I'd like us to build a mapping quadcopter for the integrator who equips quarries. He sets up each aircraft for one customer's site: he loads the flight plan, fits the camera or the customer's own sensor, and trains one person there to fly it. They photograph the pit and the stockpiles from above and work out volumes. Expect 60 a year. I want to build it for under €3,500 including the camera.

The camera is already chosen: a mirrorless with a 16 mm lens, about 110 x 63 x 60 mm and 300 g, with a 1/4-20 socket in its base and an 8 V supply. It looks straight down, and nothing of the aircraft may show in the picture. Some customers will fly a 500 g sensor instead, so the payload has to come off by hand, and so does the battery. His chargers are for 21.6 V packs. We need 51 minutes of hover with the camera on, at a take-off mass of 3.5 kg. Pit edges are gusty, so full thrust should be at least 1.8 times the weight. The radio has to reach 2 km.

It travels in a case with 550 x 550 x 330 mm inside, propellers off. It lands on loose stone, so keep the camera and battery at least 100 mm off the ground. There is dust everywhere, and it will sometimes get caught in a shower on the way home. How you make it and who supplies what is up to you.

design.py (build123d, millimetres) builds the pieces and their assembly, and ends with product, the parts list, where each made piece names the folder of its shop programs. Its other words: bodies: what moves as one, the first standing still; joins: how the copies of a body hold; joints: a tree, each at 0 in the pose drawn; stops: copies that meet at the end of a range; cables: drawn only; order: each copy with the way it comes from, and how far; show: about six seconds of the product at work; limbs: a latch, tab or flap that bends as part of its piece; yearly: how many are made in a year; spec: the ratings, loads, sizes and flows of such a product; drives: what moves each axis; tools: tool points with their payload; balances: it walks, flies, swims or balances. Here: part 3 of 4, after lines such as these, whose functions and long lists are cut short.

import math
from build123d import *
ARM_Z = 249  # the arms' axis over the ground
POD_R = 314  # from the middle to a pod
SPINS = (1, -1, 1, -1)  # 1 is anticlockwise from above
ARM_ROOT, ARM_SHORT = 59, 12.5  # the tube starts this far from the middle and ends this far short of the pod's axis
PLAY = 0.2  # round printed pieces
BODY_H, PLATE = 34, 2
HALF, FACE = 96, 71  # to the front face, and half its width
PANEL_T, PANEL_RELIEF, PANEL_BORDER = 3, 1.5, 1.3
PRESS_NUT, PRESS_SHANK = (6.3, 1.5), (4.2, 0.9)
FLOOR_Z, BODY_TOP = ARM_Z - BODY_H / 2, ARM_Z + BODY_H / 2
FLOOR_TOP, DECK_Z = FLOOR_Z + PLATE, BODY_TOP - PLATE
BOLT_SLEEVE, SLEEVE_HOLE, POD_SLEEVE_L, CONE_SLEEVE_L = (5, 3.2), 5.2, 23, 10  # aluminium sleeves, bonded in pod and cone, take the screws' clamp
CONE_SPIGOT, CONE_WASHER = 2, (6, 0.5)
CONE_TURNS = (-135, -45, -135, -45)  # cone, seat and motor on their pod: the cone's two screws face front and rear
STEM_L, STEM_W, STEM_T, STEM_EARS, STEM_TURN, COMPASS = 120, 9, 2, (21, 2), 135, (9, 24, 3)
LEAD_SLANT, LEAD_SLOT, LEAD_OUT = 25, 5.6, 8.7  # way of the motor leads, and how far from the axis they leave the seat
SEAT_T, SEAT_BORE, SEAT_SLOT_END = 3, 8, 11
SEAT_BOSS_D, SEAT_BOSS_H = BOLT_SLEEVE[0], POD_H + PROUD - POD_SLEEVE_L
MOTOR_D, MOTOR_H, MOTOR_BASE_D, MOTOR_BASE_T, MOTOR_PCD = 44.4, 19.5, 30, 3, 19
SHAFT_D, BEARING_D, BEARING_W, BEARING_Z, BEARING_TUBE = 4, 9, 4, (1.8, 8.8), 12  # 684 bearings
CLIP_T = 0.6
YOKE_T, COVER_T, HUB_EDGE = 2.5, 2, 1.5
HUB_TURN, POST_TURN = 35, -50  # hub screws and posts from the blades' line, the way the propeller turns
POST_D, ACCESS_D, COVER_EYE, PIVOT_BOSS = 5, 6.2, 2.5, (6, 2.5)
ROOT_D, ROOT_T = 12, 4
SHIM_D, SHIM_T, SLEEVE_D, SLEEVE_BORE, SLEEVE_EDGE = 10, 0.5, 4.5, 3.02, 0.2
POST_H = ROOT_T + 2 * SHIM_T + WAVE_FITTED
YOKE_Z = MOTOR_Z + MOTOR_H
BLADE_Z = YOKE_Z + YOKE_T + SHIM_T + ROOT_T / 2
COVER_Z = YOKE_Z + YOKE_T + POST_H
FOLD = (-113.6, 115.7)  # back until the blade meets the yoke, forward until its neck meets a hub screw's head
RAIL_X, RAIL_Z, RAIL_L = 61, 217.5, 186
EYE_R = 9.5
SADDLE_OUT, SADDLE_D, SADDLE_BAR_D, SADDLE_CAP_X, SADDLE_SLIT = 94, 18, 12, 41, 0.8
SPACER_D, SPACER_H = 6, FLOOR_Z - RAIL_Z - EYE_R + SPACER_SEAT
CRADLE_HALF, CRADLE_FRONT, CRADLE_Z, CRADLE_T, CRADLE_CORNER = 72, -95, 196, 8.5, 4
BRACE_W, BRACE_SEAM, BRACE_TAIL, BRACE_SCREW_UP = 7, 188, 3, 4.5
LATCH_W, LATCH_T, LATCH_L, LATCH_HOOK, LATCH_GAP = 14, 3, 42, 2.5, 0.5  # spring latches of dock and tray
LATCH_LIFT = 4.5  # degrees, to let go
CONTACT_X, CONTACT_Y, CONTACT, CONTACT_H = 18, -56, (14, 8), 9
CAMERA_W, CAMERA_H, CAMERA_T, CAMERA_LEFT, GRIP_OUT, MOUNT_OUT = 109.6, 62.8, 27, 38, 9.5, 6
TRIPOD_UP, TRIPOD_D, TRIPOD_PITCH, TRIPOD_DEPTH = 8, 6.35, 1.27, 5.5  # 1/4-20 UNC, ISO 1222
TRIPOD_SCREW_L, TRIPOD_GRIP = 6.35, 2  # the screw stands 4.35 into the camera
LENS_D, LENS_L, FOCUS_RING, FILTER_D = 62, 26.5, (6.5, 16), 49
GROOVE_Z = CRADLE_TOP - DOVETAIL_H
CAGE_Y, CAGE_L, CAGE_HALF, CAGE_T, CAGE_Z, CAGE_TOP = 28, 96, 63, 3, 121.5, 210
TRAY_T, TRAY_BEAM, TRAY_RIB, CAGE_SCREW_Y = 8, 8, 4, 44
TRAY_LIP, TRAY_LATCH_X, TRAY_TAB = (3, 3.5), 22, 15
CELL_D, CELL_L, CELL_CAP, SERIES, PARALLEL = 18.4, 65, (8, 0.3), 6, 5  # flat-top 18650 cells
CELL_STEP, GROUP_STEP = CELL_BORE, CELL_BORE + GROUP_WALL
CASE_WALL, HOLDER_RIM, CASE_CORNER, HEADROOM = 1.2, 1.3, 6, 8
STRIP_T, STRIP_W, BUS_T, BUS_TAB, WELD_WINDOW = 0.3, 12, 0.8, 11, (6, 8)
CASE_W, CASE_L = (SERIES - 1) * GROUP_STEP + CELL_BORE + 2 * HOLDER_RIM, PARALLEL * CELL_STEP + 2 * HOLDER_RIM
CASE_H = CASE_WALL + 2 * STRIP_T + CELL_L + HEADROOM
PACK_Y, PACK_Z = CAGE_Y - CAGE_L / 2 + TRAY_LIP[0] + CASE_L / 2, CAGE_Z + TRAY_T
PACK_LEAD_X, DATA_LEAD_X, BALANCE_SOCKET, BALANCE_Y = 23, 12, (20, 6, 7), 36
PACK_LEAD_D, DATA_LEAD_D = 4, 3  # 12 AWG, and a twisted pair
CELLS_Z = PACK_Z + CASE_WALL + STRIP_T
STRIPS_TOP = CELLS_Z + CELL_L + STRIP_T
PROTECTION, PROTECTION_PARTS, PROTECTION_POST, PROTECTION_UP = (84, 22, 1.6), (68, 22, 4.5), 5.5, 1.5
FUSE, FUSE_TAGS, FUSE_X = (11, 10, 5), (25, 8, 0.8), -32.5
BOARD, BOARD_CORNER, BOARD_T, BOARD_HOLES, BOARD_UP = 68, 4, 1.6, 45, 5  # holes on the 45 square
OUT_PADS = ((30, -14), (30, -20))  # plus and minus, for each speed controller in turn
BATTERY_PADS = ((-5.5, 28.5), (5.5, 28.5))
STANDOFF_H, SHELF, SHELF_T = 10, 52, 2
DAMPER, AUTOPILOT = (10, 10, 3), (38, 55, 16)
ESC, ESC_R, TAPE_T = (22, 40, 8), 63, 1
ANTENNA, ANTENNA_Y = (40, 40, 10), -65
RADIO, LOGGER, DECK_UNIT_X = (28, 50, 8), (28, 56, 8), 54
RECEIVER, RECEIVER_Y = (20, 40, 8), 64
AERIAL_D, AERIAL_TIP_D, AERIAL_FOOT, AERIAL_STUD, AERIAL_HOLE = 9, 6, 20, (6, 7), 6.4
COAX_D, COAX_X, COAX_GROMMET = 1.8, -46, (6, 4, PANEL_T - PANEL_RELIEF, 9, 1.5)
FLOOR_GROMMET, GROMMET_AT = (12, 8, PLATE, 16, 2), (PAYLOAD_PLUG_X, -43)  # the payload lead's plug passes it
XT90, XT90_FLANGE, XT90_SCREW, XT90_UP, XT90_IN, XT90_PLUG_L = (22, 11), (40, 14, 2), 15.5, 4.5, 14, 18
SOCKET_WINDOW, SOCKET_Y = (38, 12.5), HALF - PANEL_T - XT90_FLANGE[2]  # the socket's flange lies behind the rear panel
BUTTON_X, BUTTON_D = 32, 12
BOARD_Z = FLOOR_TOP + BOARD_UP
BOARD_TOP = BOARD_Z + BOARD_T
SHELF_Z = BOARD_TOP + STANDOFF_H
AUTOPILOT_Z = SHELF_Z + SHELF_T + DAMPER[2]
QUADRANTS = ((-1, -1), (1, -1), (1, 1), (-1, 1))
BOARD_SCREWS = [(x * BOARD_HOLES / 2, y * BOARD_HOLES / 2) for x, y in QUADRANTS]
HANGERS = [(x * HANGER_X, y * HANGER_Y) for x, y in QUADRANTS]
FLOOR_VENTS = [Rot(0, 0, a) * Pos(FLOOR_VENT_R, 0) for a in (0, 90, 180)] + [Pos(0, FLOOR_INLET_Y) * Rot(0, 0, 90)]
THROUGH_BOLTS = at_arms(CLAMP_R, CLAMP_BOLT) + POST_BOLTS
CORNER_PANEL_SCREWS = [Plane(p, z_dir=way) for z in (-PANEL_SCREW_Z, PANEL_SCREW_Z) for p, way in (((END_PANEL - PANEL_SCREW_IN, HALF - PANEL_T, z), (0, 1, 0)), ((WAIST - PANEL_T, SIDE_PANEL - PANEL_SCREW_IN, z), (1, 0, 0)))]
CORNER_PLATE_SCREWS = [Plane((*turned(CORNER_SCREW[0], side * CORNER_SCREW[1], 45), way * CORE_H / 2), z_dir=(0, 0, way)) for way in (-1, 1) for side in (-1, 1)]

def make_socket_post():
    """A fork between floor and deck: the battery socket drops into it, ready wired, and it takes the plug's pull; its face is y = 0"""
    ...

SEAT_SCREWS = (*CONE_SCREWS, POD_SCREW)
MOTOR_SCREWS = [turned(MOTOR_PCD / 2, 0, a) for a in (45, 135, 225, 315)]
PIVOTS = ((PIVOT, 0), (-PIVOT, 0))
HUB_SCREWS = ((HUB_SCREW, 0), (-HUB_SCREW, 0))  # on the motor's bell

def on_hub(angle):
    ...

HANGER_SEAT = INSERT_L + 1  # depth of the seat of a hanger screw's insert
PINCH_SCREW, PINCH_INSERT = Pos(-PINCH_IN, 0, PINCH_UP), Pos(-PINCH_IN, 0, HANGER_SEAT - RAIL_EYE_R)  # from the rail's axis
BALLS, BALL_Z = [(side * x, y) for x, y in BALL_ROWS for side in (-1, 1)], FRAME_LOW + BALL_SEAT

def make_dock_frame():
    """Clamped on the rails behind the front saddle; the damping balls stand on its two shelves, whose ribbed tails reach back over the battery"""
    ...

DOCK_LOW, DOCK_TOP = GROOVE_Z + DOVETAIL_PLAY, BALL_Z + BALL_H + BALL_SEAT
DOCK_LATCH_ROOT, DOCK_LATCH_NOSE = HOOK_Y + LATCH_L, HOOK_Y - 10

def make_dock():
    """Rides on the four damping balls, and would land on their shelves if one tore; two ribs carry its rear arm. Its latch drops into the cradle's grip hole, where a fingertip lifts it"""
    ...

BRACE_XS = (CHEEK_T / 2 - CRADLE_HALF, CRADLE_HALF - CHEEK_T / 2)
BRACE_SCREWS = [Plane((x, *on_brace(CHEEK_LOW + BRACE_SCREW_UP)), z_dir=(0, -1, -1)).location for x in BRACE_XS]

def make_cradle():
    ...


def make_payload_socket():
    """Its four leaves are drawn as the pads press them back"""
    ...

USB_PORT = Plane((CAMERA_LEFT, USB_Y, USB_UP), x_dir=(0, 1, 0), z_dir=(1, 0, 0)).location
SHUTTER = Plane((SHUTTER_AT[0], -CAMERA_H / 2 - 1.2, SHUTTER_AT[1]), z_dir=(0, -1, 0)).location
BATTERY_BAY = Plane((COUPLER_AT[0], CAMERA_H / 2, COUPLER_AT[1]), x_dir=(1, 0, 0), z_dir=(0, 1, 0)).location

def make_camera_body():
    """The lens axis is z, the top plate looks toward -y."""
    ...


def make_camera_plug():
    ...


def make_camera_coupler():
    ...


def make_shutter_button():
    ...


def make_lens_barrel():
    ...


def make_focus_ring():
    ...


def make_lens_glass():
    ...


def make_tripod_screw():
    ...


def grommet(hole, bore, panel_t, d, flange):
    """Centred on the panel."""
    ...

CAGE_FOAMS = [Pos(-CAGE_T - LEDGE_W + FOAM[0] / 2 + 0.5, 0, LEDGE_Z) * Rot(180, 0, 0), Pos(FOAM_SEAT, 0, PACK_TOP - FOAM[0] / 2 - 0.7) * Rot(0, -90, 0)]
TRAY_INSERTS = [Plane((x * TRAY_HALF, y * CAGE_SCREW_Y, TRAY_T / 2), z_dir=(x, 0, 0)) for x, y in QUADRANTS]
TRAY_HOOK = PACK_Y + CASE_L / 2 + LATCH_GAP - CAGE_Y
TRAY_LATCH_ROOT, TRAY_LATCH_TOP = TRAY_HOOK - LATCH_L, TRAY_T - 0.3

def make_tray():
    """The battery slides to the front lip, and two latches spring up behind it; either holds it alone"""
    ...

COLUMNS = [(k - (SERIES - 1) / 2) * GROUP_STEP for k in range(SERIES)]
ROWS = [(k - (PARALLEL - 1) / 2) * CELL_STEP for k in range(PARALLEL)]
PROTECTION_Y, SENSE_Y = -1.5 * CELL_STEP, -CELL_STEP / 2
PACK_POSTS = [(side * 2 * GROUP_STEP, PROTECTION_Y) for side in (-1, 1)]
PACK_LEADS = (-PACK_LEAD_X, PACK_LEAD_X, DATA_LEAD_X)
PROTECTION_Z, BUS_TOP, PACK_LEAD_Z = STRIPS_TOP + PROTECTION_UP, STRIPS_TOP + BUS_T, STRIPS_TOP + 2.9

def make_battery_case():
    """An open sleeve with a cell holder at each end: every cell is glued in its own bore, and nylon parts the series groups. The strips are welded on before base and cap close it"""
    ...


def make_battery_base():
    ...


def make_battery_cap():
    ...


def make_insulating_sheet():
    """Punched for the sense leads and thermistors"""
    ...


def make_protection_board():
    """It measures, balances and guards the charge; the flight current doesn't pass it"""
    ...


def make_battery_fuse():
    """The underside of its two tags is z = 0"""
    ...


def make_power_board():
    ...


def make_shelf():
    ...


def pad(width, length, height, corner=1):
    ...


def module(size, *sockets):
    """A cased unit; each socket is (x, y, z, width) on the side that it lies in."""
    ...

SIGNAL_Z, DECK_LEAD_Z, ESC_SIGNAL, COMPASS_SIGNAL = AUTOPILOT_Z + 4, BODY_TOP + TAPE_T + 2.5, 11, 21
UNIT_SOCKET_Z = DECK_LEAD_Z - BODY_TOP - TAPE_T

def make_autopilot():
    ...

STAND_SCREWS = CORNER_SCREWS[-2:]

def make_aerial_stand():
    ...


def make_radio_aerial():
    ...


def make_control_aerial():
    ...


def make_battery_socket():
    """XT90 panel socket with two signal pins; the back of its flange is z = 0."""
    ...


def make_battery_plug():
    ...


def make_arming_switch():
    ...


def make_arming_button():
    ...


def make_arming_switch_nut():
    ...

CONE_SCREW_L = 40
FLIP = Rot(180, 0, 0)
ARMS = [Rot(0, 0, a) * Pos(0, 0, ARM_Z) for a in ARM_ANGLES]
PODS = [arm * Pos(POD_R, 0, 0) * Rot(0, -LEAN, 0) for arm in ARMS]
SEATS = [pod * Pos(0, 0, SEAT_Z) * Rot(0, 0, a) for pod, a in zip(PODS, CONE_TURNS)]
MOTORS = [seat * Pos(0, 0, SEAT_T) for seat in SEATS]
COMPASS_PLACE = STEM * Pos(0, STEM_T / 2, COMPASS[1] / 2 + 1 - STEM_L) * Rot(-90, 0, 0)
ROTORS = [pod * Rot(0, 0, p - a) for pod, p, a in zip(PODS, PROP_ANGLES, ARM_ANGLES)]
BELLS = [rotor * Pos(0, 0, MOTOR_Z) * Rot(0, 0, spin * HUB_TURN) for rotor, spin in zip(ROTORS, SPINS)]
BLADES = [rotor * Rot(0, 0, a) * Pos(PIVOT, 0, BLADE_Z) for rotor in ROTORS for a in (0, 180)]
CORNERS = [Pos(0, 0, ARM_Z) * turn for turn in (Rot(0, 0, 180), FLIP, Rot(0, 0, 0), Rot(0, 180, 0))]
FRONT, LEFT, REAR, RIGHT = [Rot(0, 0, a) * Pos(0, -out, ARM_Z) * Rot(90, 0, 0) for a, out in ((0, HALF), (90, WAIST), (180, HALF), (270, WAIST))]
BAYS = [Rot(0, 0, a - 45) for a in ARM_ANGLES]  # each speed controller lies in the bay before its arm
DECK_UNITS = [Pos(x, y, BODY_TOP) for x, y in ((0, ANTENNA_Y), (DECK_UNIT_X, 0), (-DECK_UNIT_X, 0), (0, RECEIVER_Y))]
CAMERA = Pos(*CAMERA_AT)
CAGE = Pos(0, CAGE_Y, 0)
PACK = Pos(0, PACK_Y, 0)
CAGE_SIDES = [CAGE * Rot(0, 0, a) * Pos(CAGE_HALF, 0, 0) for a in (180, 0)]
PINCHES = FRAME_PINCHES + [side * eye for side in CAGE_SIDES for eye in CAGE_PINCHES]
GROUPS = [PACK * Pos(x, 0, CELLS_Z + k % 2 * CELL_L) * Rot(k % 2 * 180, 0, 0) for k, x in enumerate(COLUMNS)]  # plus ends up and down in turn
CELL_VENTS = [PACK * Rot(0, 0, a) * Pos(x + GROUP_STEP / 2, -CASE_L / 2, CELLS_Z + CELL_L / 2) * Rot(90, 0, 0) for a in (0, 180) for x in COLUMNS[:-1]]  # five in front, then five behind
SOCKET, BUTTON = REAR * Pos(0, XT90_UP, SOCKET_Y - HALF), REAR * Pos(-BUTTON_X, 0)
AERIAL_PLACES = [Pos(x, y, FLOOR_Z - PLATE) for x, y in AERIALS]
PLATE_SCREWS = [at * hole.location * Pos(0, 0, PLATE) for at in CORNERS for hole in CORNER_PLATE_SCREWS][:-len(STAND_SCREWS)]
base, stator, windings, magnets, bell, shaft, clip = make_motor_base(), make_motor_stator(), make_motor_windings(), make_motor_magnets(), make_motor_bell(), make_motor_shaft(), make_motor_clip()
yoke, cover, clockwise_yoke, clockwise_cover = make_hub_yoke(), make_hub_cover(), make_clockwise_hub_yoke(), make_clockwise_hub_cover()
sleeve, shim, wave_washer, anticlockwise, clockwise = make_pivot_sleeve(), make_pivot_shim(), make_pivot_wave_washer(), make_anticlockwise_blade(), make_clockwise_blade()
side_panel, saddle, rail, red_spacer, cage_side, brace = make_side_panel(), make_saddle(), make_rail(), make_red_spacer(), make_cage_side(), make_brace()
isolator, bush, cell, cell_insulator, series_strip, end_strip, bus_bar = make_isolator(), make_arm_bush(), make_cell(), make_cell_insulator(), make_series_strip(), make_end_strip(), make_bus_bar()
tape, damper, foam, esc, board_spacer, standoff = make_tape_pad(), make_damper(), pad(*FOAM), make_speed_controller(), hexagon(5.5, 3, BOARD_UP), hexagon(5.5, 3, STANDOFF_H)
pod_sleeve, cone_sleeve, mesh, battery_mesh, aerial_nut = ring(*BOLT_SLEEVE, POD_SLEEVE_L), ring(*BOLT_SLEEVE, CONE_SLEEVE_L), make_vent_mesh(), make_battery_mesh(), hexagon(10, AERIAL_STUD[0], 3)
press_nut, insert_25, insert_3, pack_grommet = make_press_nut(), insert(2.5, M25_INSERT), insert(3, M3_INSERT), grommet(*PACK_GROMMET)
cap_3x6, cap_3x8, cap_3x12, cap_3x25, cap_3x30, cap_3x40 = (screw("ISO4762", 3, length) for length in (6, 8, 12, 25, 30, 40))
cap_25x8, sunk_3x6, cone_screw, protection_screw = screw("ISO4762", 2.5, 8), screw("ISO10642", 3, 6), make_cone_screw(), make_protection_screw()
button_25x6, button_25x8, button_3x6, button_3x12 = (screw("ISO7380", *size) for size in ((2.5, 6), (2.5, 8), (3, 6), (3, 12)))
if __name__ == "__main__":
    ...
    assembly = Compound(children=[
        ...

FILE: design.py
        *[at * magnets for at in BELLS],  # Motor magnets
        *[at * shaft for at in BELLS],  # Motor shaft
        *[at * Pos(0, 0, BEARING_Z[0] - CLIP_T) * clip for at in BELLS],  # Motor clip
        *[at * Pos(0, 0, YOKE_Z) * yoke for at, spin in zip(ROTORS, SPINS) if spin > 0],  # Hub yoke
        *[at * Pos(0, 0, YOKE_Z) * clockwise_yoke for at, spin in zip(ROTORS, SPINS) if spin < 0],  # Clockwise hub yoke
        *[at * Pos(0, 0, COVER_Z) * cover for at, spin in zip(ROTORS, SPINS) if spin > 0],  # Hub cover
        *[at * Pos(0, 0, COVER_Z) * clockwise_cover for at, spin in zip(ROTORS, SPINS) if spin < 0],  # Clockwise hub cover
        *[at * Pos(x, y, MOTOR_H + YOKE_T) * cap_3x6 for at in BELLS for x, y in HUB_SCREWS],  # Hub screw
        *[at * Pos(x, y, COVER_Z + COVER_T) * button_25x6 for at, spin in zip(ROTORS, SPINS) for x, y in on_hub(spin * POST_TURN)],  # Cover screw
        *[at * Pos(0, 0, COVER_Z + COVER_T - BLADE_Z) * button_3x12 for at in BLADES],  # Pivot screw
        *[at * Pos(0, 0, -ROOT_T / 2 - SHIM_T) * sleeve for at in BLADES],  # Pivot sleeve
        *[at * Pos(0, 0, z) * shim for at in BLADES for z in (-ROOT_T / 2 - SHIM_T, ROOT_T / 2)],  # Pivot shim
        *[at * Pos(0, 0, ROOT_T / 2 + SHIM_T) * wave_washer for at in BLADES],  # Pivot wave washer
        *[at * anticlockwise for k, at in enumerate(BLADES) if SPINS[k // 2] > 0],  # Anticlockwise blade
        *[at * clockwise for k, at in enumerate(BLADES) if SPINS[k // 2] < 0],  # Clockwise blade
        *[Rot(0, 0, a) * Pos(0, -SADDLE_OUT, RAIL_Z) * saddle for a in (0, 180)],  # Saddle
        *[Pos(x, -RAIL_L / 2, RAIL_Z) * Rot(0, 0, 90) * rail for x in (-RAIL_X, RAIL_X)],  # Rail
        *[Pos(x, y, FLOOR_Z - SPACER_H) * red_spacer for x, y in HANGERS],  # Red spacer
        *[Pos(x, y, RAIL_Z - EYE_R + HANGER_SEAT) * insert_3 for x, y in HANGERS],  # Saddle insert
        *[Pos(x, y, FLOOR_TOP) * cap_3x25 for x, y in HANGERS],  # Hanger screw
        Location() * make_dock_frame(),  # Dock frame-1
        *[at * PINCH_INSERT * insert_3 for at in PINCHES],  # Pinch insert
        *[at * PINCH_SCREW * cap_3x12 for at in PINCHES],  # Pinch screw
        Location() * make_dock(),  # Dock-1
        *[Pos(x, y, BALL_Z) * isolator for x, y in BALLS[:2]],  # Isolator
        *[Pos(x, y, BALL_Z) * isolator for x, y in BALLS[2:]],  # Soft isolator
        Pos(CONTACT_X, CONTACT_Y, DOCK_LOW) * make_payload_socket(),  # Payload socket-1
        Location() * make_cradle(),  # Cradle-1
        *[Pos(x, 0, 0) * brace for x in BRACE_XS],  # Brace
        *[at * Pos(0, 0, -BRACE_TAIL) * insert_25 for at in BRACE_SCREWS],  # Brace insert
        *[at * button_25x8 for at in BRACE_SCREWS],  # Brace screw
        Pos(CONTACT_X, CONTACT_Y, CRADLE_Z) * pad(*CONTACT, GROOVE_Z - CRADLE_Z, 0.5),  # Payload plug-1
        CAMERA * make_camera_body(),  # Camera body-1
        CAMERA * USB_PORT * make_camera_plug(),  # Camera plug-1
        CAMERA * BATTERY_BAY * make_camera_coupler(),  # Camera coupler-1
        CAMERA * SHUTTER * make_shutter_button(),  # Camera shutter release-1
        CAMERA * Pos(0, 0, -MOUNT_OUT) * make_lens_barrel(),  # Lens barrel-1
        CAMERA * Pos(0, 0, -MOUNT_OUT - FOCUS_RING[1]) * make_focus_ring(),  # Lens focus ring-1
        CAMERA * Pos(0, 0, 4 - MOUNT_OUT - LENS_L) * make_lens_glass(),  # Lens glass-1

        CAMERA * Pos(0, CAMERA_H / 2 + TRIPOD_GRIP, TRIPOD_UP) * Rot(-90, 0, 0) * make_tripod_screw(),  # Tripod screw-1
        *[at * cage_side for at in CAGE_SIDES],  # Cage side
        *[at * spot * foam for at in CAGE_SIDES for spot in CAGE_FOAMS],  # Cage foam
        CAGE * Pos(0, 0, CAGE_Z) * make_tray(),  # Tray-1
        *[CAGE * Pos(0, 0, CAGE_Z) * hole.location * insert_3 for hole in TRAY_INSERTS],  # Tray insert
        *[CAGE * Pos(0, 0, CAGE_Z) * hole.location * Pos(0, 0, CAGE_T) * cap_3x8 for hole in TRAY_INSERTS],  # Cage screw
        PACK * Pos(0, 0, PACK_Z) * make_battery_case(),  # Battery case-1
        *[at * battery_mesh for at in CELL_VENTS],  # Battery mesh
        PACK * Pos(0, 0, PACK_Z) * make_battery_base(),  # Battery base-1
        PACK * Pos(0, 0, PACK_Z + CASE_H) * make_battery_cap(),  # Battery cap-1
        *[at * Pos(0, y, 0) * cell for at in GROUPS for y in ROWS],  # Cell
        *[at * Pos(0, 0, CELL_L - CELL_CAP[1]) * cell_insulator for at in GROUPS],  # Cell insulator
        *[PACK * Pos((COLUMNS[k] + COLUMNS[k + 1]) / 2, 0, CELLS_Z + (CELL_L if k % 2 else -STRIP_T)) * series_strip for k in range(SERIES - 1)],  # Series strip
        *[PACK * Pos(x, 0, CELLS_Z + CELL_L) * end_strip for x in (COLUMNS[0], COLUMNS[-1])],  # End strip
        *[PACK * Rot(0, 0, a) * Pos(COLUMNS[-1], 0, STRIPS_TOP) * bus_bar for a in (180, 0)],  # Bus bar
        PACK * Pos(FUSE_X, 0, BUS_TOP) * make_battery_fuse(),  # Battery fuse-1
        PACK * Pos(0, 0, STRIPS_TOP) * make_insulating_sheet(),  # Insulating sheet-1
        *[PACK * Pos(x, (CASE_L - CASE_WALL) / 2, PACK_LEAD_Z) * Rot(90, 0, 0) * pack_grommet for x in PACK_LEADS],  # Battery grommet
        PACK * Pos(0, PROTECTION_Y, PROTECTION_Z) * make_protection_board(),  # Protection board-1
        *[PACK * Pos(x, y, PROTECTION_Z + PROTECTION[2]) * protection_screw for x, y in PACK_POSTS],  # Protection screw
        PACK * Pos(0, BALANCE_Y, PACK_Z + CASE_H - 4.5) * pad(*BALANCE_SOCKET, 0.5),  # Balance socket-1
        SOCKET * make_battery_socket(),  # Battery socket-1
        SOCKET * Pos(0, 0, XT90_FLANGE[2]) * make_battery_plug(),  # Battery plug-1
        *[SOCKET * Pos(x, 0, XT90_FLANGE[2]) * cap_3x6 for x in (-XT90_SCREW, XT90_SCREW)],  # Socket screw
        Pos(0, SOCKET_Y, ARM_Z) * make_socket_post(),  # Socket post-1
        *[SOCKET * Pos(x, 0, 0) * insert_3 for x in (-XT90_SCREW, XT90_SCREW)],  # Post insert
        BUTTON * make_arming_switch(),  # Arming switch-1
        BUTTON * make_arming_button(),  # Arming button-1
        BUTTON * Pos(0, 0, 2 - PANEL_T) * make_arming_switch_nut(),  # Arming switch nut-1
        Pos(0, 0, BOARD_Z) * make_power_board(),  # Power board-1
        *[Pos(x, y, FLOOR_TOP) * board_spacer for x, y in BOARD_SCREWS],  # Board spacer
        *[Pos(x, y, FLOOR_Z) * FLIP * cap_3x12 for x, y in BOARD_SCREWS],  # Board screw
        *[Pos(x, y, BOARD_TOP) * standoff for x, y in BOARD_SCREWS],  # Standoff
        Pos(0, 0, SHELF_Z) * make_shelf(),  # Shelf-1
        *[Pos(x, y, SHELF_Z + SHELF_T) * button_3x6 for x, y in BOARD_SCREWS],  # Shelf screw
        *[Pos(x * (AUTOPILOT[0] / 2 - 6), y * (AUTOPILOT[1] / 2 - 9), SHELF_Z + SHELF_T) * damper for x, y in QUADRANTS],  # Damper
        Pos(0, 0, AUTOPILOT_Z) * make_autopilot(),  # Flight controller-1
        *[at * tape for at in [bay * Pos(ESC_R, 0, FLOOR_TOP) for bay in BAYS] + DECK_UNITS],  # Tape pad
        *[bay * Pos(ESC_R, 0, FLOOR_TOP + TAPE_T) * esc for bay in BAYS],  # Speed controller
        DECK_UNITS[0] * Pos(0, 0, TAPE_T) * module(ANTENNA, (0, ANTENNA[1] / 2, UNIT_SOCKET_Z, 10)),  # Satellite antenna-1
        DECK_UNITS[1] * Pos(0, 0, TAPE_T) * module(LOGGER, (-LOGGER[0] / 2, 0, UNIT_SOCKET_Z, 10)),  # Satellite receiver-1
        DECK_UNITS[2] * Pos(0, 0, TAPE_T) * module(RADIO, (RADIO[0] / 2, 0, UNIT_SOCKET_Z, 10)),  # Telemetry radio-1
        DECK_UNITS[3] * Pos(0, 0, TAPE_T) * module(RECEIVER, (0, -RECEIVER[1] / 2, UNIT_SOCKET_Z, 8)),  # Control receiver-1
        Pos(0, 0, FLOOR_Z - PLATE) * make_aerial_stand(),  # Aerial stand-1
        *[Pos(x, y, FLOOR_Z - PLATE) * FLIP * cap_3x8 for x, y in STAND_SCREWS],  # Stand screw
        AERIAL_PLACES[0] * make_radio_aerial(),  # Radio aerial-1
        AERIAL_PLACES[1] * make_control_aerial(),  # Control aerial-1
        *[at * Pos(0, 0, PLATE) * aerial_nut for at in AERIAL_PLACES],  # Aerial nut
        REAR * Pos(-COAX_X, 0, -(PANEL_RELIEF + PANEL_T) / 2) * grommet(*COAX_GROMMET),  # Aerial grommet-1
        *[at * Pos(0, 0, FLOOR_TOP) * mesh for at in FLOOR_VENTS],  # Vent mesh
        Pos(*GROMMET_AT, FLOOR_Z + PLATE / 2) * grommet(*FLOOR_GROMMET),  # Floor grommet-1
    ])


# ---------------------------------------------------------------- product


def point(place, x=0, y=0, z=0):
    return [round(v, 3) for v in (place * Pos(x, y, z)).position]


def way(place, x=0, y=0, z=1):
    return [round(v, 6) for v in (place * Pos(x, y, z)).position - place.position]


def named(piece, *numbers):
    return [f"{piece}-{n}" for n in numbers]


def share(piece, k, each):
    """The copies of a piece that belong to the k-th of its owners."""
    return named(piece, *range(k * each + 1, (k + 1) * each + 1))


def made(name, material, finish):
    return {name: {"folder": name.lower().replace(" ", "_"), "material": material, "finish": finish}}


def bought(name, what, material, finish, grams, **more):
    return {name: {"bought": what, "material": material, "finish": finish, "grams": grams, **more}}


def standard(what, finish, *names):
    return {name: {"bought": what, "finish": finish} for name in names}


def thread(d, pitch, start, end, male=False):
    return {"male": male, "d": d, "pitch": pitch, "from": list(start), "to": list(end)}


NYLON, CARBON, BLACK_STEEL, BRIGHT = "#232325 plastic", "#1a1a1c plastic", "blackened steel", "stainless steel"
LAMINATE = "phenolic laminate"
STRIP = "steel DC01"
MOTOR = "brushless outrunner motor 4006, 380 KV, 25.2 V 16 A 400 W, shaft 4, N42SH magnets"
CAMERA_NAME = "mirrorless camera, APS-C 20 MP, with 16 mm lens and filter, 8 V 3 W, 1/4-20 socket"
PROPELLERS = "pair of folding carbon propellers 15 x 5 inch, one of each hand, on their hubs, matched and balanced by their maker"
ARMING = "panel push button 12 mm, momentary, flush, 2 A"

pieces = {}
for name in ("Lid", "Corner block", "Front panel", "Rear panel", "Side panel", "Clamp half", "Pod", "Leg cone", "Compass stem", "Saddle", "Dock frame", "Dock", "Cradle", "Brace", "Cage side", "Tray", "Shelf", "Socket post"):
    pieces |= made(name, "PA12", NYLON)
for name in ("Battery case", "Battery base", "Battery cap"):
    pieces |= made(name, "PA12", "#38383b plastic")
for name in ("Floor", "Deck", "Arm", "Leg", "Rail", "Aerial stand"):
    pieces |= made(name, LAMINATE, CARBON)
for hand, yoke, cover in ((1, "Hub yoke", "Hub cover"), (-1, "Clockwise hub yoke", "Clockwise hub cover")):
    tapped = [thread(2.5, 0.45, (x, y, 0), (x, y, YOKE_T + POST_H)) for x, y in on_hub(hand * POST_TURN)] + [thread(3, 0.5, (x, y, -PIVOT_BOSS[1]), (x, y, YOKE_T)) for x, y in PIVOTS]
    pieces |= bought(yoke, PROPELLERS, "aluminium 7075", "black anodised", 4.5, threads=tapped) | bought(cover, PROPELLERS, "aluminium 7075", "black anodised", 2.6)
for name, rows, grams in (("Series strip", "two rows", 6), ("End strip", "one row", 2.3)):
    pieces |= bought(name, f"nickel-plated battery strip 0.3, punched for {rows} of 18650 cells, off the roll", STRIP, "nickel", grams)
for name, length, grams in (("Pod sleeve", POD_SLEEVE_L, 0.72), ("Cone sleeve", CONE_SLEEVE_L, 0.31)):
    pieces |= bought(name, f"aluminium round spacer M3 x {length}, plain, outside {BOLT_SLEEVE[0]}", "aluminium", "plain aluminium", grams)
for name, rate, colour in (("Isolator", 5, "black"), ("Soft isolator", 1.5, "grey")):
    pieces |= bought(name, f"hollow silicone damping ball 14 x 10, necks 7 for 2 mm plates, {rate} N/mm", "silicone", f"{colour} rubber", 1.3, flexible=True)
for name, band, grams in (("Radio aerial", "868 MHz", 12), ("Control aerial", "2.4 GHz", 11)):
    pieces |= bought(name, f"whip aerial {band}, sleeve dipole, for a panel, with stud M6 x 0.75, coaxial lead and U.FL plug", "TPU", "black plastic", grams, threads=[thread(AERIAL_STUD[0], 0.75, (0, 0, 0), (0, 0, AERIAL_STUD[1]), True)])
for name in ("Anticlockwise blade", "Clockwise blade"):
    pieces |= bought(name, PROPELLERS, "carbon fibre", "#0e0e0f paint", 9)
for entry in (
        made("Foot", "rubber EPDM", "black rubber"), made("Red spacer", "aluminium 6061-T6", "red anodised"), made("Motor seat", "aluminium 6061-T6", "black anodised"), made("Bus bar", "copper", "copper"), made("Power board", "FR4", "green"),
        made("Lid gasket", "foam", "black foam"),  # closed-cell EPDM, self-adhesive
        bought("Pivot sleeve", PROPELLERS, "stainless steel 303", BRIGHT, 0.4), bought("Pivot shim", PROPELLERS, "PTFE", "black plastic", 0.07), bought("Pivot wave washer", PROPELLERS, "spring steel", BLACK_STEEL, 0.1),
        bought("Pivot screw", PROPELLERS, "stainless steel 304", BRIGHT, 0.9, threads=[thread(3, 0.5, (0, 0, 0), (0, 0, -12), True)]),
        bought("Cover screw", PROPELLERS, "alloy steel", BLACK_STEEL, 0.35, threads=[thread(2.5, 0.45, (0, 0, 0), (0, 0, -6), True)]),
        bought("Cone screw", "socket cap screw M3 x 40 with captive washer 6 x 0.5", "alloy steel", BLACK_STEEL, 2.8, threads=[thread(3, 0.5, (0, 0, 0), (0, 0, CONE_WASHER[1] - CONE_SCREW_L), True)]),
        bought("Frame nut", "broaching press nut M3 for laminate, knurled shank 4.2", "stainless steel 303", BRIGHT, 0.3, threads=[thread(3, 0.5, (0, 0, PRESS_NUT[1]), (0, 0, -PRESS_SHANK[1]))]),
        bought("Motor base", MOTOR, "aluminium 7075", "black anodised", 8, threads=[thread(3, 0.5, (x, y, 0), (x, y, MOTOR_BASE_T)) for x, y in MOTOR_SCREWS]),
        bought("Motor stator", MOTOR, "electrical steel", "#3c4a2a paint", 26), bought("Motor windings", MOTOR, "copper", "copper", 18),
        bought("Motor bell", MOTOR, "aluminium and steel", "black anodised", 17, threads=[thread(3, 0.5, (x, y, MOTOR_H), (x, y, MOTOR_H - 5)) for x, y in HUB_SCREWS]),
        bought("Motor magnets", MOTOR, "neodymium", "nickel", 4), bought("Motor shaft", MOTOR, "hardened steel", "steel", 2.2), bought("Motor clip", MOTOR, "spring steel", BLACK_STEEL, 0.1),
        bought("Motor bearing outer ring", MOTOR, "hardened steel", "steel", 0.7), bought("Motor bearing inner ring", MOTOR, "hardened steel", "steel", 0.3),
        bought("Arm bush", "rubber cable bush for a 20 mm bore", "rubber", "black rubber", 1, flexible=True),
        bought("Floor grommet", "rubber grommet for a 12 mm hole, 12 x 8, 2 mm panel", "rubber", "black rubber", 0.95, flexible=True),
        bought("Payload socket", "wiping leaf connector, 4 poles, 2 A, stroke 1.5, leaf half", "PBT", "black plastic", 2), bought("Payload plug", "wiping leaf connector, 4 poles, 2 A, pad half", "PBT", "black plastic", 1),
        bought("Camera body", CAMERA_NAME, "PC-ABS", "#141415 plastic", 212, threads=[thread(TRIPOD_D, TRIPOD_PITCH, (0, CAMERA_H / 2, TRIPOD_UP), (0, CAMERA_H / 2 - TRIPOD_DEPTH, TRIPOD_UP))]),  # without its own battery
        bought("Camera coupler", "DC coupler for an NP-FW50 battery bay, 8 V 2 A, with lead", "PC-ABS", "black plastic", 20),
        bought("Camera plug", "right-angle micro USB multi-terminal plug", "PVC", "black plastic", 2), bought("Camera shutter release", CAMERA_NAME, "aluminium", "chrome", 1),
        bought("Lens barrel", CAMERA_NAME, "aluminium", "aluminium", 52), bought("Lens focus ring", CAMERA_NAME, "aluminium", "#2b2b2d paint", 12), bought("Lens glass", CAMERA_NAME, "glass", "clear", 18),
        bought("Tripod screw", "camera screw 1/4-20 x 1/4, low slotted head, with locking patch", "stainless steel 304", BRIGHT, 2.8, threads=[thread(TRIPOD_D, TRIPOD_PITCH, (0, 0, 0), (0, 0, -TRIPOD_SCREW_L), True)]),
        bought("Cage foam", "self-adhesive soft foam strip 5 x 70 x 2, with a slip film", "foam", "black foam", 0.1),
        bought("Cell", "lithium-ion cell 18650, flat top, 3.6 V 3.5 Ah, 10 A, 13 A in bursts", STRIP, "#c23a2e plastic", 48),
        bought("Cell insulator", "self-adhesive fish-paper rings 0.3 for five 18650 cells", "card", "green card", 0.35), bought("Insulating sheet", "self-adhesive fish-paper sheet 72 x 86 x 0.5, punched", "card", "green card", 3.5),
        bought("Protection board", "lithium-ion monitor and balancing board, 6S, 25.2 V, with charge protection to 8 A, three thermistors and CAN output, coated; no switch in the discharge path", "FR4", "green plastic", 12),
        bought("Balance socket", "charge and balance socket, 2 x 5 poles, 3 pitch, 8 A", "PA6", "white plastic", 1), bought("Battery fuse", "ceramic fuse with solder tags, 125 A 32 V, breaks 2 kA", "ceramic", "white plastic", 3),
        bought("Battery socket", "XT90 (2+2) panel socket, 90 A, with two signal pins", "PA6", "yellow plastic", 11), bought("Battery plug", "XT90 (2+2) anti-spark plug, 90 A, with two signal pins", "PA6", "yellow plastic", 9),
        bought("Arming switch", ARMING, "stainless steel 304", BRIGHT, 5, threads=[thread(BUTTON_D, 0.75, (0, 0, 0), (0, 0, -12), True)]), bought("Arming button", ARMING, "stainless steel 304", BRIGHT, 0.8),
        bought("Arming switch nut", ARMING, "nickel brass", "nickel", 1.1, threads=[thread(BUTTON_D, 0.75, (0, 0, -2), (0, 0, -5))]),
        bought("Board spacer", "hexagon standoff M3 x 5, female-female, 5.5 across flats, nylon", "PA6", "white plastic", 0.1, threads=[thread(3, 0.5, (0, 0, 0), (0, 0, BOARD_UP))]),
        bought("Standoff", "hexagon standoff M3 x 10, female-female, 5.5 across flats, aluminium", "aluminium", "red anodised", 0.5, threads=[thread(3, 0.5, (0, 0, z), (0, 0, STANDOFF_H / 2)) for z in (0, STANDOFF_H)]),
        bought("Damper", "self-adhesive damping pad 10 x 10 x 3", "foam", "grey foam", 0.2), bought("Tape pad", "double-sided foam pad 18 x 30 x 1", "foam", "grey foam", 0.2),
        bought("Battery grommet", "rubber grommet for a 6 mm hole, 6 x 4, 1 to 1.5 mm panel", "rubber", "black rubber", 0.1, flexible=True),
        bought("Flight controller", "flight controller with gyros, accelerometers and barometer, 5 V 2.5 W", "PC-ABS", "orange plastic", 38),
        bought("Speed controller", "brushless speed controller, 25.2 V 30 A, conformally coated, with heat sink", "aluminium", "black anodised", 22),
        bought("Compass", "three-axis compass module with shielded lead, 5 V 0.05 W", "FR4", "green plastic", 1.5),
        bought("Satellite antenna", "satellite antenna, 5 V 0.3 W", "PC-ABS", "white plastic", 28), bought("Satellite receiver", "logging satellite receiver, 5 V 1 W", "PC-ABS", "grey plastic", 20),
        bought("Telemetry radio", "telemetry radio 868 MHz, 5 V 1 W", "PC-ABS", "blue plastic", 16), bought("Control receiver", "radio control receiver 2.4 GHz with aerial socket, 5 V 0.3 W", "PC-ABS", "grey plastic", 9),
        bought("Aerial grommet", "rubber grommet for a 6 mm hole, 6 x 4, 1.5 mm panel", "rubber", "black rubber", 0.23, flexible=True), bought("Vent mesh", "self-adhesive vent patch 16 x 36, water-repellent woven mesh", "PET", "black plastic", 0.1),
        bought("Battery mesh", "self-adhesive vent patch 14 x 50, water-repellent woven mesh", "PET", "black plastic", 0.1),
        standard("ISO4762 M3x6", BLACK_STEEL, "Corner screw", "Hub screw", "Socket screw"), standard("ISO4762 M3x8", BLACK_STEEL, "Cage screw", "Stand screw"), standard("ISO4762 M3x12", BLACK_STEEL, "Board screw", "Pinch screw"),
        standard("ISO4762 M3x25", BLACK_STEEL, "Hanger screw"), standard("ISO4762 M3x30", BLACK_STEEL, "Pod screw"), standard("ISO4762 M3x40", BLACK_STEEL, "Frame bolt"),
        standard("ISO4762 M2.5x8", BLACK_STEEL, "Panel screw"), standard("ISO10642 M3x6", BRIGHT, "Motor screw"), standard("TAPPING 2.2x6.5", "zinc steel", "Protection screw"),
        standard("ISO7380 M2.5x8", BLACK_STEEL, "Brace screw"), standard("ISO7380 M3x6", BRIGHT, "Lid screw", "Shelf screw"), standard("ISO4035 M6x0.75", BRIGHT, "Aerial nut"),
        standard("INSERT M3x4", "brass", "Lug insert", "Corner insert", "Tray insert", "Saddle insert", "Post insert", "Pinch insert"), standard("INSERT M2.5x4", "brass", "Panel insert", "Brace insert")):
    pieces |= entry
pieces["Motor seat"]["threads"] = [thread(3, 0.5, (x, y, -SEAT_BOSS_H), (x, y, SEAT_T)) for x, y in SEAT_SCREWS]

BLADE_NAMES = [f"{'Anticlockwise' if spin > 0 else 'Clockwise'} blade-{2 * SPINS[:k].count(spin) + n}" for k, spin in enumerate(SPINS) for n in (1, 2)]
CAMERA_PARTS = ["Camera body-1", "Camera shutter release-1", "Lens barrel-1", "Lens focus ring-1", "Lens glass-1"]
ISOLATORS = named("Isolator", 1, 2) + named("Soft isolator", 1, 2)
CELL_COLUMNS = [share("Cell", k, PARALLEL) for k in range(SERIES)]
DECK_UNIT_NAMES = ["Satellite antenna-1", "Satellite receiver-1", "Telemetry radio-1", "Control receiver-1"]


def motor_fixed(k):
    return [f"{piece}-{k + 1}" for piece in ("Motor base", "Motor stator", "Motor windings")] + share("Motor bearing outer ring", k, 2)


def motor_turning(k):
    return [f"{piece}-{k + 1}" for piece in ("Motor bell", "Motor magnets", "Motor shaft", "Motor clip")] + share("Motor bearing inner ring", k, 2)


def hub(k):
    """Yoke, cover and what turns with them."""
    hand, n = "Hub" if SPINS[k] > 0 else "Clockwise hub", SPINS[:k + 1].count(SPINS[k])
    return [f"{hand} yoke-{n}", f"{hand} cover-{n}", *share("Pivot shim", k, 4), *(c for piece in ("Cover screw", "Pivot screw", "Pivot sleeve", "Pivot wave washer") for c in share(piece, k, 2))]


PACK_PARTS = ["Battery base-1", "Battery case-1", "Battery cap-1", "Balance socket-1", "Protection board-1", "Battery fuse-1", "Insulating sheet-1", *share("Cell", 0, SERIES * PARALLEL), *share("Cell insulator", 0, SERIES), *share("Series strip", 0, SERIES - 1),
              *share("Battery mesh", 0, len(CELL_VENTS)), *named("Protection screw", 1, 2), *named("Battery grommet", 1, 2, 3), *(c for piece in ("End strip", "Bus bar") for c in share(piece, 0, 2))]
bodies = {"frame": ["Floor-1"], "battery": PACK_PARTS, "battery plug": ["Battery plug-1"], "arming button": ["Arming button-1"],
          "payload": ["Cradle-1", "Payload plug-1", "Tripod screw-1", "Camera plug-1", "Camera coupler-1", *CAMERA_PARTS, *(c for piece in ("Brace", "Brace insert", "Brace screw") for c in share(piece, 0, 2))]}
joints, stops, drives, joins, inserts, stuck = [], [], [], [], [], []
for k, spin in enumerate(SPINS):
    n, rotor = k + 1, f"rotor {k + 1}"
    bodies[rotor] = [*motor_turning(k), *hub(k), *share("Hub screw", k, 2)]
    joints.append({"name": rotor, "type": "hinge", "on": "frame", "moves": rotor, "at": point(MOTORS[k]), "axis": way(PODS[k], z=spin)})
    drives.append({"joint": rotor, "by": [f"Motor stator-{n}", f"Motor bell-{n}"], "rated": 0.25, "peak": 0.4, "speed": 36000})  # 0.025 N m an ampere at 10 and 16 A; 6,000 rpm
    for j in (2 * k, 2 * k + 1):
        blade = f"blade {j + 1}"
        bodies[blade] = [BLADE_NAMES[j]]
        joints.append({"name": blade, "type": "hinge", "on": rotor, "moves": blade, "at": point(BLADES[j]), "axis": way(PODS[k], z=spin), "range": list(FOLD), "holds_by": [f"Pivot shim-{2 * j + 2}", BLADE_NAMES[j]]})
        stops += [{"joint": blade, "at": end, "between": [BLADE_NAMES[j], stop]} for end, stop in zip(FOLD, (hub(k)[0], f"Hub screw-{j + 1}"))]
    joins += [[a, b, "glue"] for a, b in ((f"Arm-{n}", f"Pod-{n}"), (f"Arm-{n}", f"Corner block-{n}"), (f"Leg-{n}", f"Leg cone-{n}"))]  # epoxy
    joins += [[c, f"Pod-{n}", "glue"] for c in share("Pod sleeve", k, 3)] + [[c, f"Leg cone-{n}", "glue"] for c in share("Cone sleeve", k, 2)]  # epoxy
    joins += [[f"Arm bush-{n}", f"Arm-{n}", "press"], [f"Foot-{n}", f"Leg-{n}", "press"], [ISOLATORS[k], "Dock frame-1", "snap"], [ISOLATORS[k], "Dock-1", "snap"], [f"Saddle-{k // 2 + 1}", f"Rail-{k % 2 + 1}", "clamp"]]
    inserts += [(c, f"Corner block-{n}") for c in share("Corner insert", k, 4) + share("Panel insert", k, 4)]
    inserts += [(f"Lug insert-{n}", ("Front panel-1", "Rear panel-1")[k // 2]), (f"Saddle insert-{n}", f"Saddle-{k // 2 + 1}"), (f"Tray insert-{n}", "Tray-1")]
    stuck += [(f"Tape pad-{n}", "Floor-1"), (f"Tape pad-{n}", f"Speed controller-{n}"), (f"Tape pad-{n + 4}", "Deck-1"), (f"Tape pad-{n + 4}", DECK_UNIT_NAMES[k]), (f"Damper-{n}", "Shelf-1"), (f"Damper-{n}", "Flight controller-1"),
              (f"Cage foam-{n}", f"Cage side-{k // 2 + 1}"), (f"Vent mesh-{n}", "Floor-1")]
for n in (1, 2):
    inserts += [(f"Post insert-{n}", "Socket post-1"), (f"Brace insert-{n}", "Cradle-1"), (f"Pinch insert-{n}", "Dock frame-1"), *((c, f"Cage side-{n}") for c in share("Pinch insert", n, 2))]
    stuck.append(("Insulating sheet-1", f"Series strip-{2 * n}"))
    joins += [["Dock frame-1", f"Rail-{n}", "clamp"], [f"Cage side-{n}", f"Rail-{n}", "clamp"], [f"Brace-{n}", "Cradle-1", "glue"], [f"Bus bar-{n}", f"End strip-{n}", "solder"]]
joins += [["Battery fuse-1", "Bus bar-1", "solder"], ["Battery fuse-1", "Insulating sheet-1", "glue"]]  # bedded in silicone, as the leads are behind their grommets
stuck += [(f"Cell insulator-{k + 1}", c) for k, column in enumerate(CELL_COLUMNS) for c in column]
stuck += [(c, "Battery case-1") for c in share("Battery mesh", 0, len(CELL_VENTS))]
joins += [[a, b, "press"] for a, b in inserts]  # knurled, and melted in with a hot tip
joins += [[c, "Floor-1", "press"] for c in share("Frame nut", 0, len(THROUGH_BOLTS))]
joins += [[a, b, "glue"] for a, b in stuck + [("Lid gasket-1", "Lid-1")]]  # self-adhesive
joins += [[c, f"Series strip-{k + 1}", "weld"] for k in range(SERIES - 1) for c in CELL_COLUMNS[k] + CELL_COLUMNS[k + 1]]  # spot welds, both electrodes on the strip
joins += [[c, f"End strip-{n}", "weld"] for n, column in ((1, CELL_COLUMNS[0]), (2, CELL_COLUMNS[-1])) for c in column]
joins += [[c, "Battery case-1", "glue"] for c in share("Cell", 0, SERIES * PARALLEL) + ["Battery base-1", "Battery cap-1"]] + [[c, "Battery base-1", "glue"] for c in named("Series strip", 1, 3, 5)]  # epoxy
joins += [[a, b, "glue"] for a, b in (("Payload socket-1", "Dock-1"), ("Payload plug-1", "Cradle-1"), ("Balance socket-1", "Battery cap-1"), ("Compass-1", "Compass stem-1"))]  # epoxy
joins += [["Lens glass-1", "Lens barrel-1", "glue"]]
joins += [[c, "Camera body-1", "press"] for c in ("Camera plug-1", "Camera coupler-1")]  # held by their sprung contacts, and pulled by hand
joins += [["Floor grommet-1", "Floor-1", "snap"], ["Aerial grommet-1", "Rear panel-1", "snap"], *([c, "Battery case-1", "snap"] for c in named("Battery grommet", 1, 2, 3))]
PACK_LATCHES = {"right battery latch": -TRAY_LATCH_X, "left battery latch": TRAY_LATCH_X}
limbs = [{"name": "payload latch", "of": "Dock-1", "box": [[-LATCH_W / 2 - 0.5, DOCK_LATCH_NOSE - 1, CRADLE_Z], [LATCH_W / 2 + 0.5, DOCK_LATCH_ROOT - PLAY, DOCK_LOW + LATCH_T + 0.5]],
          "at": [0, DOCK_LATCH_ROOT, DOCK_LOW + LATCH_T / 2], "axis": [-1, 0, 0], "range": [0, LATCH_LIFT]}]
limbs += [{"name": name, "of": "Tray-1", "box": [[x - LATCH_W / 2 - 0.5, TRAY_LATCH_ROOT + PLAY, TRAY_LATCH_TOP - LATCH_T - 0.5], [x + LATCH_W / 2 + 0.5, TRAY_HOOK + TRAY_TAB + 1, TRAY_T + LATCH_HOOK + 1]],
           "at": [x, CAGE_Y + TRAY_LATCH_ROOT, CAGE_Z + TRAY_LATCH_TOP - LATCH_T / 2], "axis": [-1, 0, 0], "range": [0, LATCH_LIFT]} for name, x in PACK_LATCHES.items()]
joints += [{"name": "payload", "type": "slide", "on": "frame", "moves": "payload", "at": [0, CONTACT_Y, GROOVE_Z], "axis": [0, -1, 0], "range": [0, 70], "comes_out": True, "after": {"payload latch": LATCH_LIFT}, "holds_by": ["Dock-1", "Cradle-1"]},
           {"name": "battery plug", "type": "slide", "on": "frame", "moves": "battery plug", "at": point(SOCKET), "axis": [0, 1, 0], "range": [0, 15], "loose": True},
           {"name": "battery", "type": "slide", "on": "frame", "moves": "battery", "at": [0, PACK_Y, PACK_Z], "axis": [0, 1, 0], "range": [0, 100], "comes_out": True, "after": dict.fromkeys(PACK_LATCHES, LATCH_LIFT), "holds_by": ["Tray-1", "Battery case-1"]},
           {"name": "arming", "type": "slide", "on": "frame", "moves": "arming button", "at": point(BUTTON, z=1.5), "axis": way(BUTTON, z=-1), "range": [0, 1.5]}]
stops += [{"joint": "payload", "at": 0, "between": ["Cradle-1", "Dock-1"]}, {"joint": "battery", "at": 0, "between": ["Battery case-1", "Tray-1"]}]


def put(copies, source=None, travel=30):
    copies = [copies] if isinstance(copies, str) else copies
    return {"put": copies, "from": list(source), "travel": travel} if source else {"put": copies}


def group(name, *steps):
    return {"group": name, "steps": list(steps)}


ABOVE, BELOW, AHEAD, BEHIND, PORT, STARBOARD = (0, 0, 1), (0, 0, -1), (0, -1, 0), (0, 1, 0), (1, 0, 0), (-1, 0, 0)
# Every screw in metal that has no locking patch goes in with a threadlocker that suits nylon.
# Board, battery socket and speed controllers are soldered together on the bench and go in as one harness; the payload lead is plugged in and passed through the floor before the shelf covers it.
order = [put("Floor-1"), put(share("Frame nut", 0, len(THROUGH_BOLTS)), BELOW, 10), put(["Floor grommet-1", *share("Vent mesh", 0, 4)], ABOVE, 10),
         *(step for n in range(1, 5) for step in (put(f"Board screw-{n}", BELOW), put(f"Board spacer-{n}", ABOVE))),
         group("post", put("Socket post-1"), put(named("Post insert", 1, 2), BEHIND, 10)), put("@post", ABOVE, 40), put(share("Tape pad", 0, 4), ABOVE),
         put(["Power board-1", "Battery socket-1", *share("Speed controller", 0, 4)], ABOVE, 40), put(named("Socket screw", 1, 2), BEHIND), put(share("Standoff", 0, 4), ABOVE),
         put("Shelf-1", ABOVE), put(share("Shelf screw", 0, 4), ABOVE), put(share("Damper", 0, 4), ABOVE), put("Flight controller-1", ABOVE), put(named("Clamp half", 1, 3, 5, 7), ABOVE),
         group("compass", put("Compass stem-1"), put("Compass-1", way(COMPASS_PLACE), 10))]
# The sleeves are bonded flush with the faces where pod and cone meet, on a flat plate whose pins hold them at the seat's hole pattern. Each pod is bonded in a jig that pins the arm's root hole and bears on the three sleeves.
# Each corner block goes on dry. The frame is tightened with its four motor seats clamped on the levelling jig, each within 0.2 degrees, and only then are the blocks glued through their ports.
# A rotor is trimmed later by shims under its seat's bosses: 0.05 gives 0.12 degrees.
# The leads are sealed into each arm's outer end with neutral silicone, from below; the leg goes on while it is soft, so that the compass lead can still be drawn in.
for k in range(4):
    n, up, down, inward = k + 1, way(PODS[k]), way(PODS[k], z=-1), way(ARMS[k], -1, 0, 0)
    order += [group(f"motor {n}", put(motor_fixed(k) + motor_turning(k)), put(f"Motor seat-{n}", down), put(share("Motor screw", k, 4), down)),
              group(f"leg {n}", put(f"Leg cone-{n}"), put(share("Cone sleeve", k, 2), up, 15), put(f"Leg-{n}", down, 40), put(f"Foot-{n}", down, 40), *([put("@compass", up, STEM_L + 10)] if k == 0 else [])),
              group(f"corner {n}", put(f"Corner block-{n}"), *(put(c, way(CORNERS[k] * hole.location), 15) for c, hole in zip(share("Corner insert", k, 4) + share("Panel insert", k, 4), CORNER_PLATE_SCREWS + CORNER_PANEL_SCREWS))),
              group(f"arm {n}", put(f"Pod-{n}"), put(share("Pod sleeve", k, 3), down), put(f"Arm-{n}", inward, 40), put(f"@motor {n}", up), put(f"Pod screw-{n}", down, 40), put(f"@leg {n}", down), put(share("Cone screw", k, 2), down, 60),
                    put(f"@corner {n}", inward, 80), put(f"Arm bush-{n}", inward, 15)),
              put(f"@arm {n}", ABOVE, 300)]
FLOOR_SCREWS, DECK_SCREWS = ([f"Corner screw-{k + 1}" for k, at in enumerate(PLATE_SCREWS) if way(at)[2] * side > 0] for side in (-1, 1))
order += [put("Aerial stand-1", BELOW), put(FLOOR_SCREWS + named("Stand screw", 1, 2), BELOW), put(named("Clamp half", 2, 4, 6, 8), ABOVE), put("Deck-1", ABOVE, 50), put(share("Frame bolt", 0, len(THROUGH_BOLTS)) + DECK_SCREWS, ABOVE, 50)]
for n, inside in ((1, PORT), (2, STARBOARD)):
    order.append(group(f"cage side {n}", put(f"Cage side-{n}"), put(share("Pinch insert", n, 2), BELOW, 10), put(f"Cage foam-{2 * n}", inside, 15), put(f"Cage foam-{2 * n - 1}", inside, 15)))

order += [group("cage", put("Tray-1"), put(named("Tray insert", 1, 4), STARBOARD), put(named("Tray insert", 2, 3), PORT), put("@cage side 1", STARBOARD), put("@cage side 2", PORT), put(named("Cage screw", 1, 4), STARBOARD), put(named("Cage screw", 2, 3), PORT)),
          *(group(f"saddle {k + 1}", put(f"Saddle-{k + 1}"), put(share("Saddle insert", k, 2), BELOW, 10), put(share("Red spacer", k, 2), ABOVE, 10)) for k in range(2)),
          group("dock", put("Dock-1"), put("Payload socket-1", BELOW, 15)),
          group("carrier", put("Dock frame-1"), put(named("Pinch insert", 1, 2), BELOW, 10), put(ISOLATORS, ABOVE, 15), {"put": ["@dock"], "path": [[0, 0, 3.8], [0, 20, 0], [0, 0, 30]]},
                put(named("Rail", 1, 2), BEHIND, 200), put("@cage", BEHIND, 130), put("@saddle 1", AHEAD), put("@saddle 2", BEHIND), put(share("Pinch screw", 0, len(PINCHES)), ABOVE)),
          put("@carrier", BELOW, 60), put(share("Hanger screw", 0, 4), ABOVE, 65),
          group("front", put("Front panel-1"), put(named("Lug insert", 1, 2), AHEAD)),
          group("rear", put("Rear panel-1"), put(named("Lug insert", 3, 4), BEHIND), put(["Arming switch-1", "Arming button-1"], BEHIND, 35), put("Arming switch nut-1", AHEAD), put("Aerial grommet-1", BEHIND, 10))]
for name, source in (("@front", AHEAD), ("@rear", BEHIND), ("Side panel-1", PORT), ("Side panel-2", STARBOARD)):
    order += [put(name, source, 35), put([f"Panel screw-{4 * k + j + 1}" for k in range(4) for j, hole in enumerate(CORNER_PANEL_SCREWS) if Vector(way(CORNERS[k] * hole.location)).dot(Vector(source)) > 0.5], source, 15)]
order += [put(share("Tape pad", 1, 4), ABOVE), put(DECK_UNIT_NAMES, ABOVE), put(["Radio aerial-1", "Control aerial-1"], BELOW, 15), put(named("Aerial nut", 1, 2), ABOVE, 15),
          group("lid", put("Lid-1"), put("Lid gasket-1", BELOW, 10)), put("@lid", ABOVE), put(named("Lid screw", 1, 2), AHEAD), put(named("Lid screw", 3, 4), BEHIND)]
for k in range(4):
    order += [put(hub(k) + BLADE_NAMES[2 * k:2 * k + 2], way(PODS[k])), put(share("Hub screw", k, 2), way(PODS[k]))]
order += [group("payload", put("Cradle-1"), put(named("Brace insert", 1, 2), way(BRACE_SCREWS[0]), 10), put(named("Brace", 1, 2), BELOW, 15), put(named("Brace screw", 1, 2), way(BRACE_SCREWS[0]), 15), put("Payload plug-1", BELOW, 70),
                put(CAMERA_PARTS, AHEAD, 80), put(["Tripod screw-1", "Camera coupler-1"], BEHIND, 55), {"put": ["Camera plug-1"], "path": [[6, 0, 0], [0, -45, 0]]}),
          put("@payload", AHEAD, 80),
          # All soldering is done on the bench, away from the cells: strip to bar, fuse and leads on top of the tabs, sense leads on the strips. On the cells there are only spot welds.
          # Strips, welds, bars and solder joints are lacquered, and dry, before anything covers them; the vents round the cells' plus caps stay free. The compass is lacquered before it is glued to its stem.
          group("terminal 1", put("End strip-1"), put("Bus bar-1", ABOVE, 10), put("Battery fuse-1", ABOVE, 10)), group("terminal 2", put("End strip-2"), put("Bus bar-2", ABOVE, 10)),
          group("battery", put("Battery case-1"), put(named("Battery grommet", 1, 2, 3), BEHIND, 10), put(share("Battery mesh", 0, SERIES - 1), AHEAD, 10), put(share("Battery mesh", 1, SERIES - 1), BEHIND, 10), put(share("Cell", 0, SERIES * PARALLEL), ABOVE, 80), put(named("Cell insulator", 1, 3, 5), ABOVE), put(named("Cell insulator", 2, 4, 6), BELOW),
                put(named("Series strip", 1, 3, 5), BELOW), put("Battery base-1", BELOW), put(named("Series strip", 2, 4), ABOVE), put("Insulating sheet-1", ABOVE), put("@terminal 1", ABOVE), put("@terminal 2", ABOVE),
                put("Protection board-1", ABOVE), put(named("Protection screw", 1, 2), ABOVE), put("Battery cap-1", ABOVE), put("Balance socket-1", ABOVE)),
          # The leads are passed out through their grommets with sleeved ends, and get their plug one at a time.
          put("@battery", BEHIND, 110), put("Battery plug-1", BEHIND)]


def lead(d, colour, *corners, body="frame"):
    """A wire along straight runs, bent at a little over three diameters' radius."""
    spots = [Vector(c) for c in corners]
    runs = [(b - a).normalized() for a, b in zip(spots, spots[1:])]
    through, radius = [(spots[0], runs[0])], 3.05 * d
    for corner, before, after in zip(spots[1:], runs, runs[1:]):
        half = math.radians(before.get_angle(after)) / 2
        reach = max(radius * math.tan(half), 0.5)
        through.append((corner - before * reach, before))
        if half > 0.5:
            through.append((corner + (after - before).normalized() * radius * (1 / math.cos(half) - 1), (before + after).normalized()))
        through.append((corner + after * reach, after))
    through.append((spots[-1], runs[-1]))
    through = [p for p, q in zip(through, [None, *through]) if q is None or (p[0] - q[0]).length > 0.3]
    return {"d": d, "finish": f"{colour} rubber", "through": [[body, [round(v, 2) for v in p], [round(v, 4) for v in t]] for p, t in through]}


# Rails: 21.6 V (18 to 25.2), 19 A in hover and 65 A for seconds, from 6 x 5 cells of 3.5 Ah through two copper bus bars, a 125 A fuse, the XT90 plug, 12 AWG leads and the board's shunt;
#   nothing in this path switches, and only a dead short (about 450 A) opens the fuse; the flight controller holds the current to the cells' 50 A after 10 s;
#   5 V, 2 A from the board's U1 for the flight controller, which feeds compass, antenna, receivers and radio; 8 V, 1 A from its U2 for the camera.
# Motors 1 to 4: each has its own 30 A speed controller; 16 AWG supply leads from the board, three 18 AWG phase wires through the arm, a signal lead from the flight controller.
#   They have no brake and no encoder: the controllers commutate by back-EMF.
# Sensors: gyros, accelerometers and barometer in the flight controller; the compass in the front right leg, on a shielded lead through its arm; the antenna at the front of the deck;
#   pack voltage and current by the avionics lead; six group voltages and three thermistors by the protection board, which reports them by CAN, through the XT90's signal pins, to the flight controller:
#   that warns the pilot and flies home at 3.2 V or 55 C. The board switches only the charge, which comes in by the balance socket.
# Radios: telemetry and control each have a coaxial lead, down the deck's notch and through the rear panel, to an upright whip under the aerial stand.
# Camera: one lead from the board, through the floor and a slack loop, to the wiping connector of the dock; from there 8 V go to the coupler in the battery bay, and only trigger and exposure signal to the USB plug.
# Stop: the arming button and the radio's motor cut stop all four controllers through the flight controller; pulling the battery plug cuts everything.
ESC_TOP, PLUG_Z, SOCKET_Z, ESC_PAD_X = FLOOR_TOP + TAPE_T + ESC[2], BOARD_TOP + 2, ARM_Z + XT90_UP, ESC_R - 8
PHASE_D, PHASE_PITCH, SLANT = 2.2, 2.3, Pos(0, LEAD_OUT, SEAT_T) * Rot(-LEAD_SLANT, 0, 0)  # 18 AWG
PHASES = ((-1, 0, -1.15, -14.3), (0, 1.45, 0.5, -17.9), (1, -1.45, 0.5, -20.5))  # each wire's place in the bundle, across and outward, and how far down it turns into the arm
cables = []
for k, bay in enumerate(BAYS):
    hand = 1 if CONE_TURNS[k] > -90 else -1
    for j, across, aside, along in PHASES:
        apart, drop = -hand * across, PHASE_PITCH * j
        cables.append(lead(PHASE_D, "black", point(SEATS[k] * SLANT, apart, aside, 3.9 + aside / 2), point(SEATS[k] * SLANT, apart, aside, along), point(ARMS[k], POD_R - 30, hand * 0.6, -drop), point(ARMS[k], ARM_ROOT + 30, 0, -3 - drop),
                           point(bay, 27.5, 27.5, ARM_Z - 3 - drop), point(bay, ESC_R - 6 * j, 27.5, ESC_TOP - 2.5 - drop), point(bay, ESC_R - 6 * j, ESC[1] / 2, ESC_TOP - 3.5 - drop)))
    for (x, y), colour in zip(OUT_PADS, ("red", "black")):
        cables.append(lead(2.5, colour, point(bay, x, y, BOARD_TOP), point(bay, x, y, ESC_TOP + 9), point(bay, ESC_PAD_X, y + 3, ESC_TOP + 9), point(bay, ESC_PAD_X, y + 3, ESC_TOP)))
    cables.append(lead(1.5, "white", point(bay, ESC_PAD_X, ESC_SIGNAL, ESC_TOP), point(bay, ESC_PAD_X, ESC_SIGNAL, SIGNAL_Z), point(bay, AUTOPILOT[k % 2] / 2 + 1, ESC_SIGNAL, SIGNAL_Z)))
PLUG_END, SENSE_Z, BOARD_BACK = HALF - PANEL_T + XT90_PLUG_L, PROTECTION_Z + 0.8, PACK_Y + PROTECTION_Y + PROTECTION[1] / 2


def pack_lead(d, colour, out, x, *inside):
    """From within the battery, through its grommet at out, to the plug's pin at x."""
    cable = lead(d, colour, *inside, (out, HALF - 10, PACK_LEAD_Z), (x, PLUG_END - 2, PACK_LEAD_Z), (x, PLUG_END + 16, PACK_LEAD_Z), (x, PLUG_END + 16, SOCKET_Z), (x, PLUG_END, SOCKET_Z), body="battery")
    cable["through"][-1][0] = "battery plug"
    return cable


tab_x, on_tab = COLUMNS[-1] - STRIP_W / 2 - 1, BUS_TOP + PACK_LEAD_D / 2
cables += [pack_lead(PACK_LEAD_D, "red", -PACK_LEAD_X, BATTERY_PADS[0][0], (-PACK_LEAD_X, PACK_Y, on_tab + FUSE_TAGS[2]), (-PACK_LEAD_X, PACK_Y + 10, on_tab + FUSE_TAGS[2]), (-PACK_LEAD_X, PACK_Y + 25, PACK_LEAD_Z)),
           pack_lead(PACK_LEAD_D, "black", PACK_LEAD_X, BATTERY_PADS[1][0], (tab_x, PACK_Y, on_tab), (tab_x, PACK_Y + 10, PACK_LEAD_Z), (PACK_LEAD_X, PACK_Y + 32, PACK_LEAD_Z)),
           pack_lead(DATA_LEAD_D, "grey", DATA_LEAD_X, 0, (DATA_LEAD_X, BOARD_BACK, PACK_LEAD_Z)),
           *(lead(PACK_LEAD_D, colour, (x, SOCKET_Y - XT90_IN, SOCKET_Z), (x, y, SOCKET_Z), (x, y, BOARD_TOP)) for (x, y), colour in zip(BATTERY_PADS, ("red", "black"))),
           lead(DATA_LEAD_D, "grey", (0, SOCKET_Y - XT90_IN, SOCKET_Z), (0, 62, SOCKET_Z), (0, 46, SIGNAL_Z), (0, AUTOPILOT[1] / 2 + 1, SIGNAL_Z))]
sense_y, cells_middle = PACK_Y + SENSE_Y, CELLS_Z + CELL_L / 2
cables += [lead(1, "white", (x - 1.5, sense_y, CELLS_Z), (x - 1.5, sense_y, SENSE_Z), (x - 1.5, BOARD_BACK, SENSE_Z), body="battery") for x in (-2 * GROUP_STEP, 0, 2 * GROUP_STEP)]
cables += [lead(1, "white", (x, sense_y, STRIPS_TOP + 0.5), (x, BOARD_BACK, SENSE_Z + 1), body="battery") for x in (-GROUP_STEP, GROUP_STEP)]
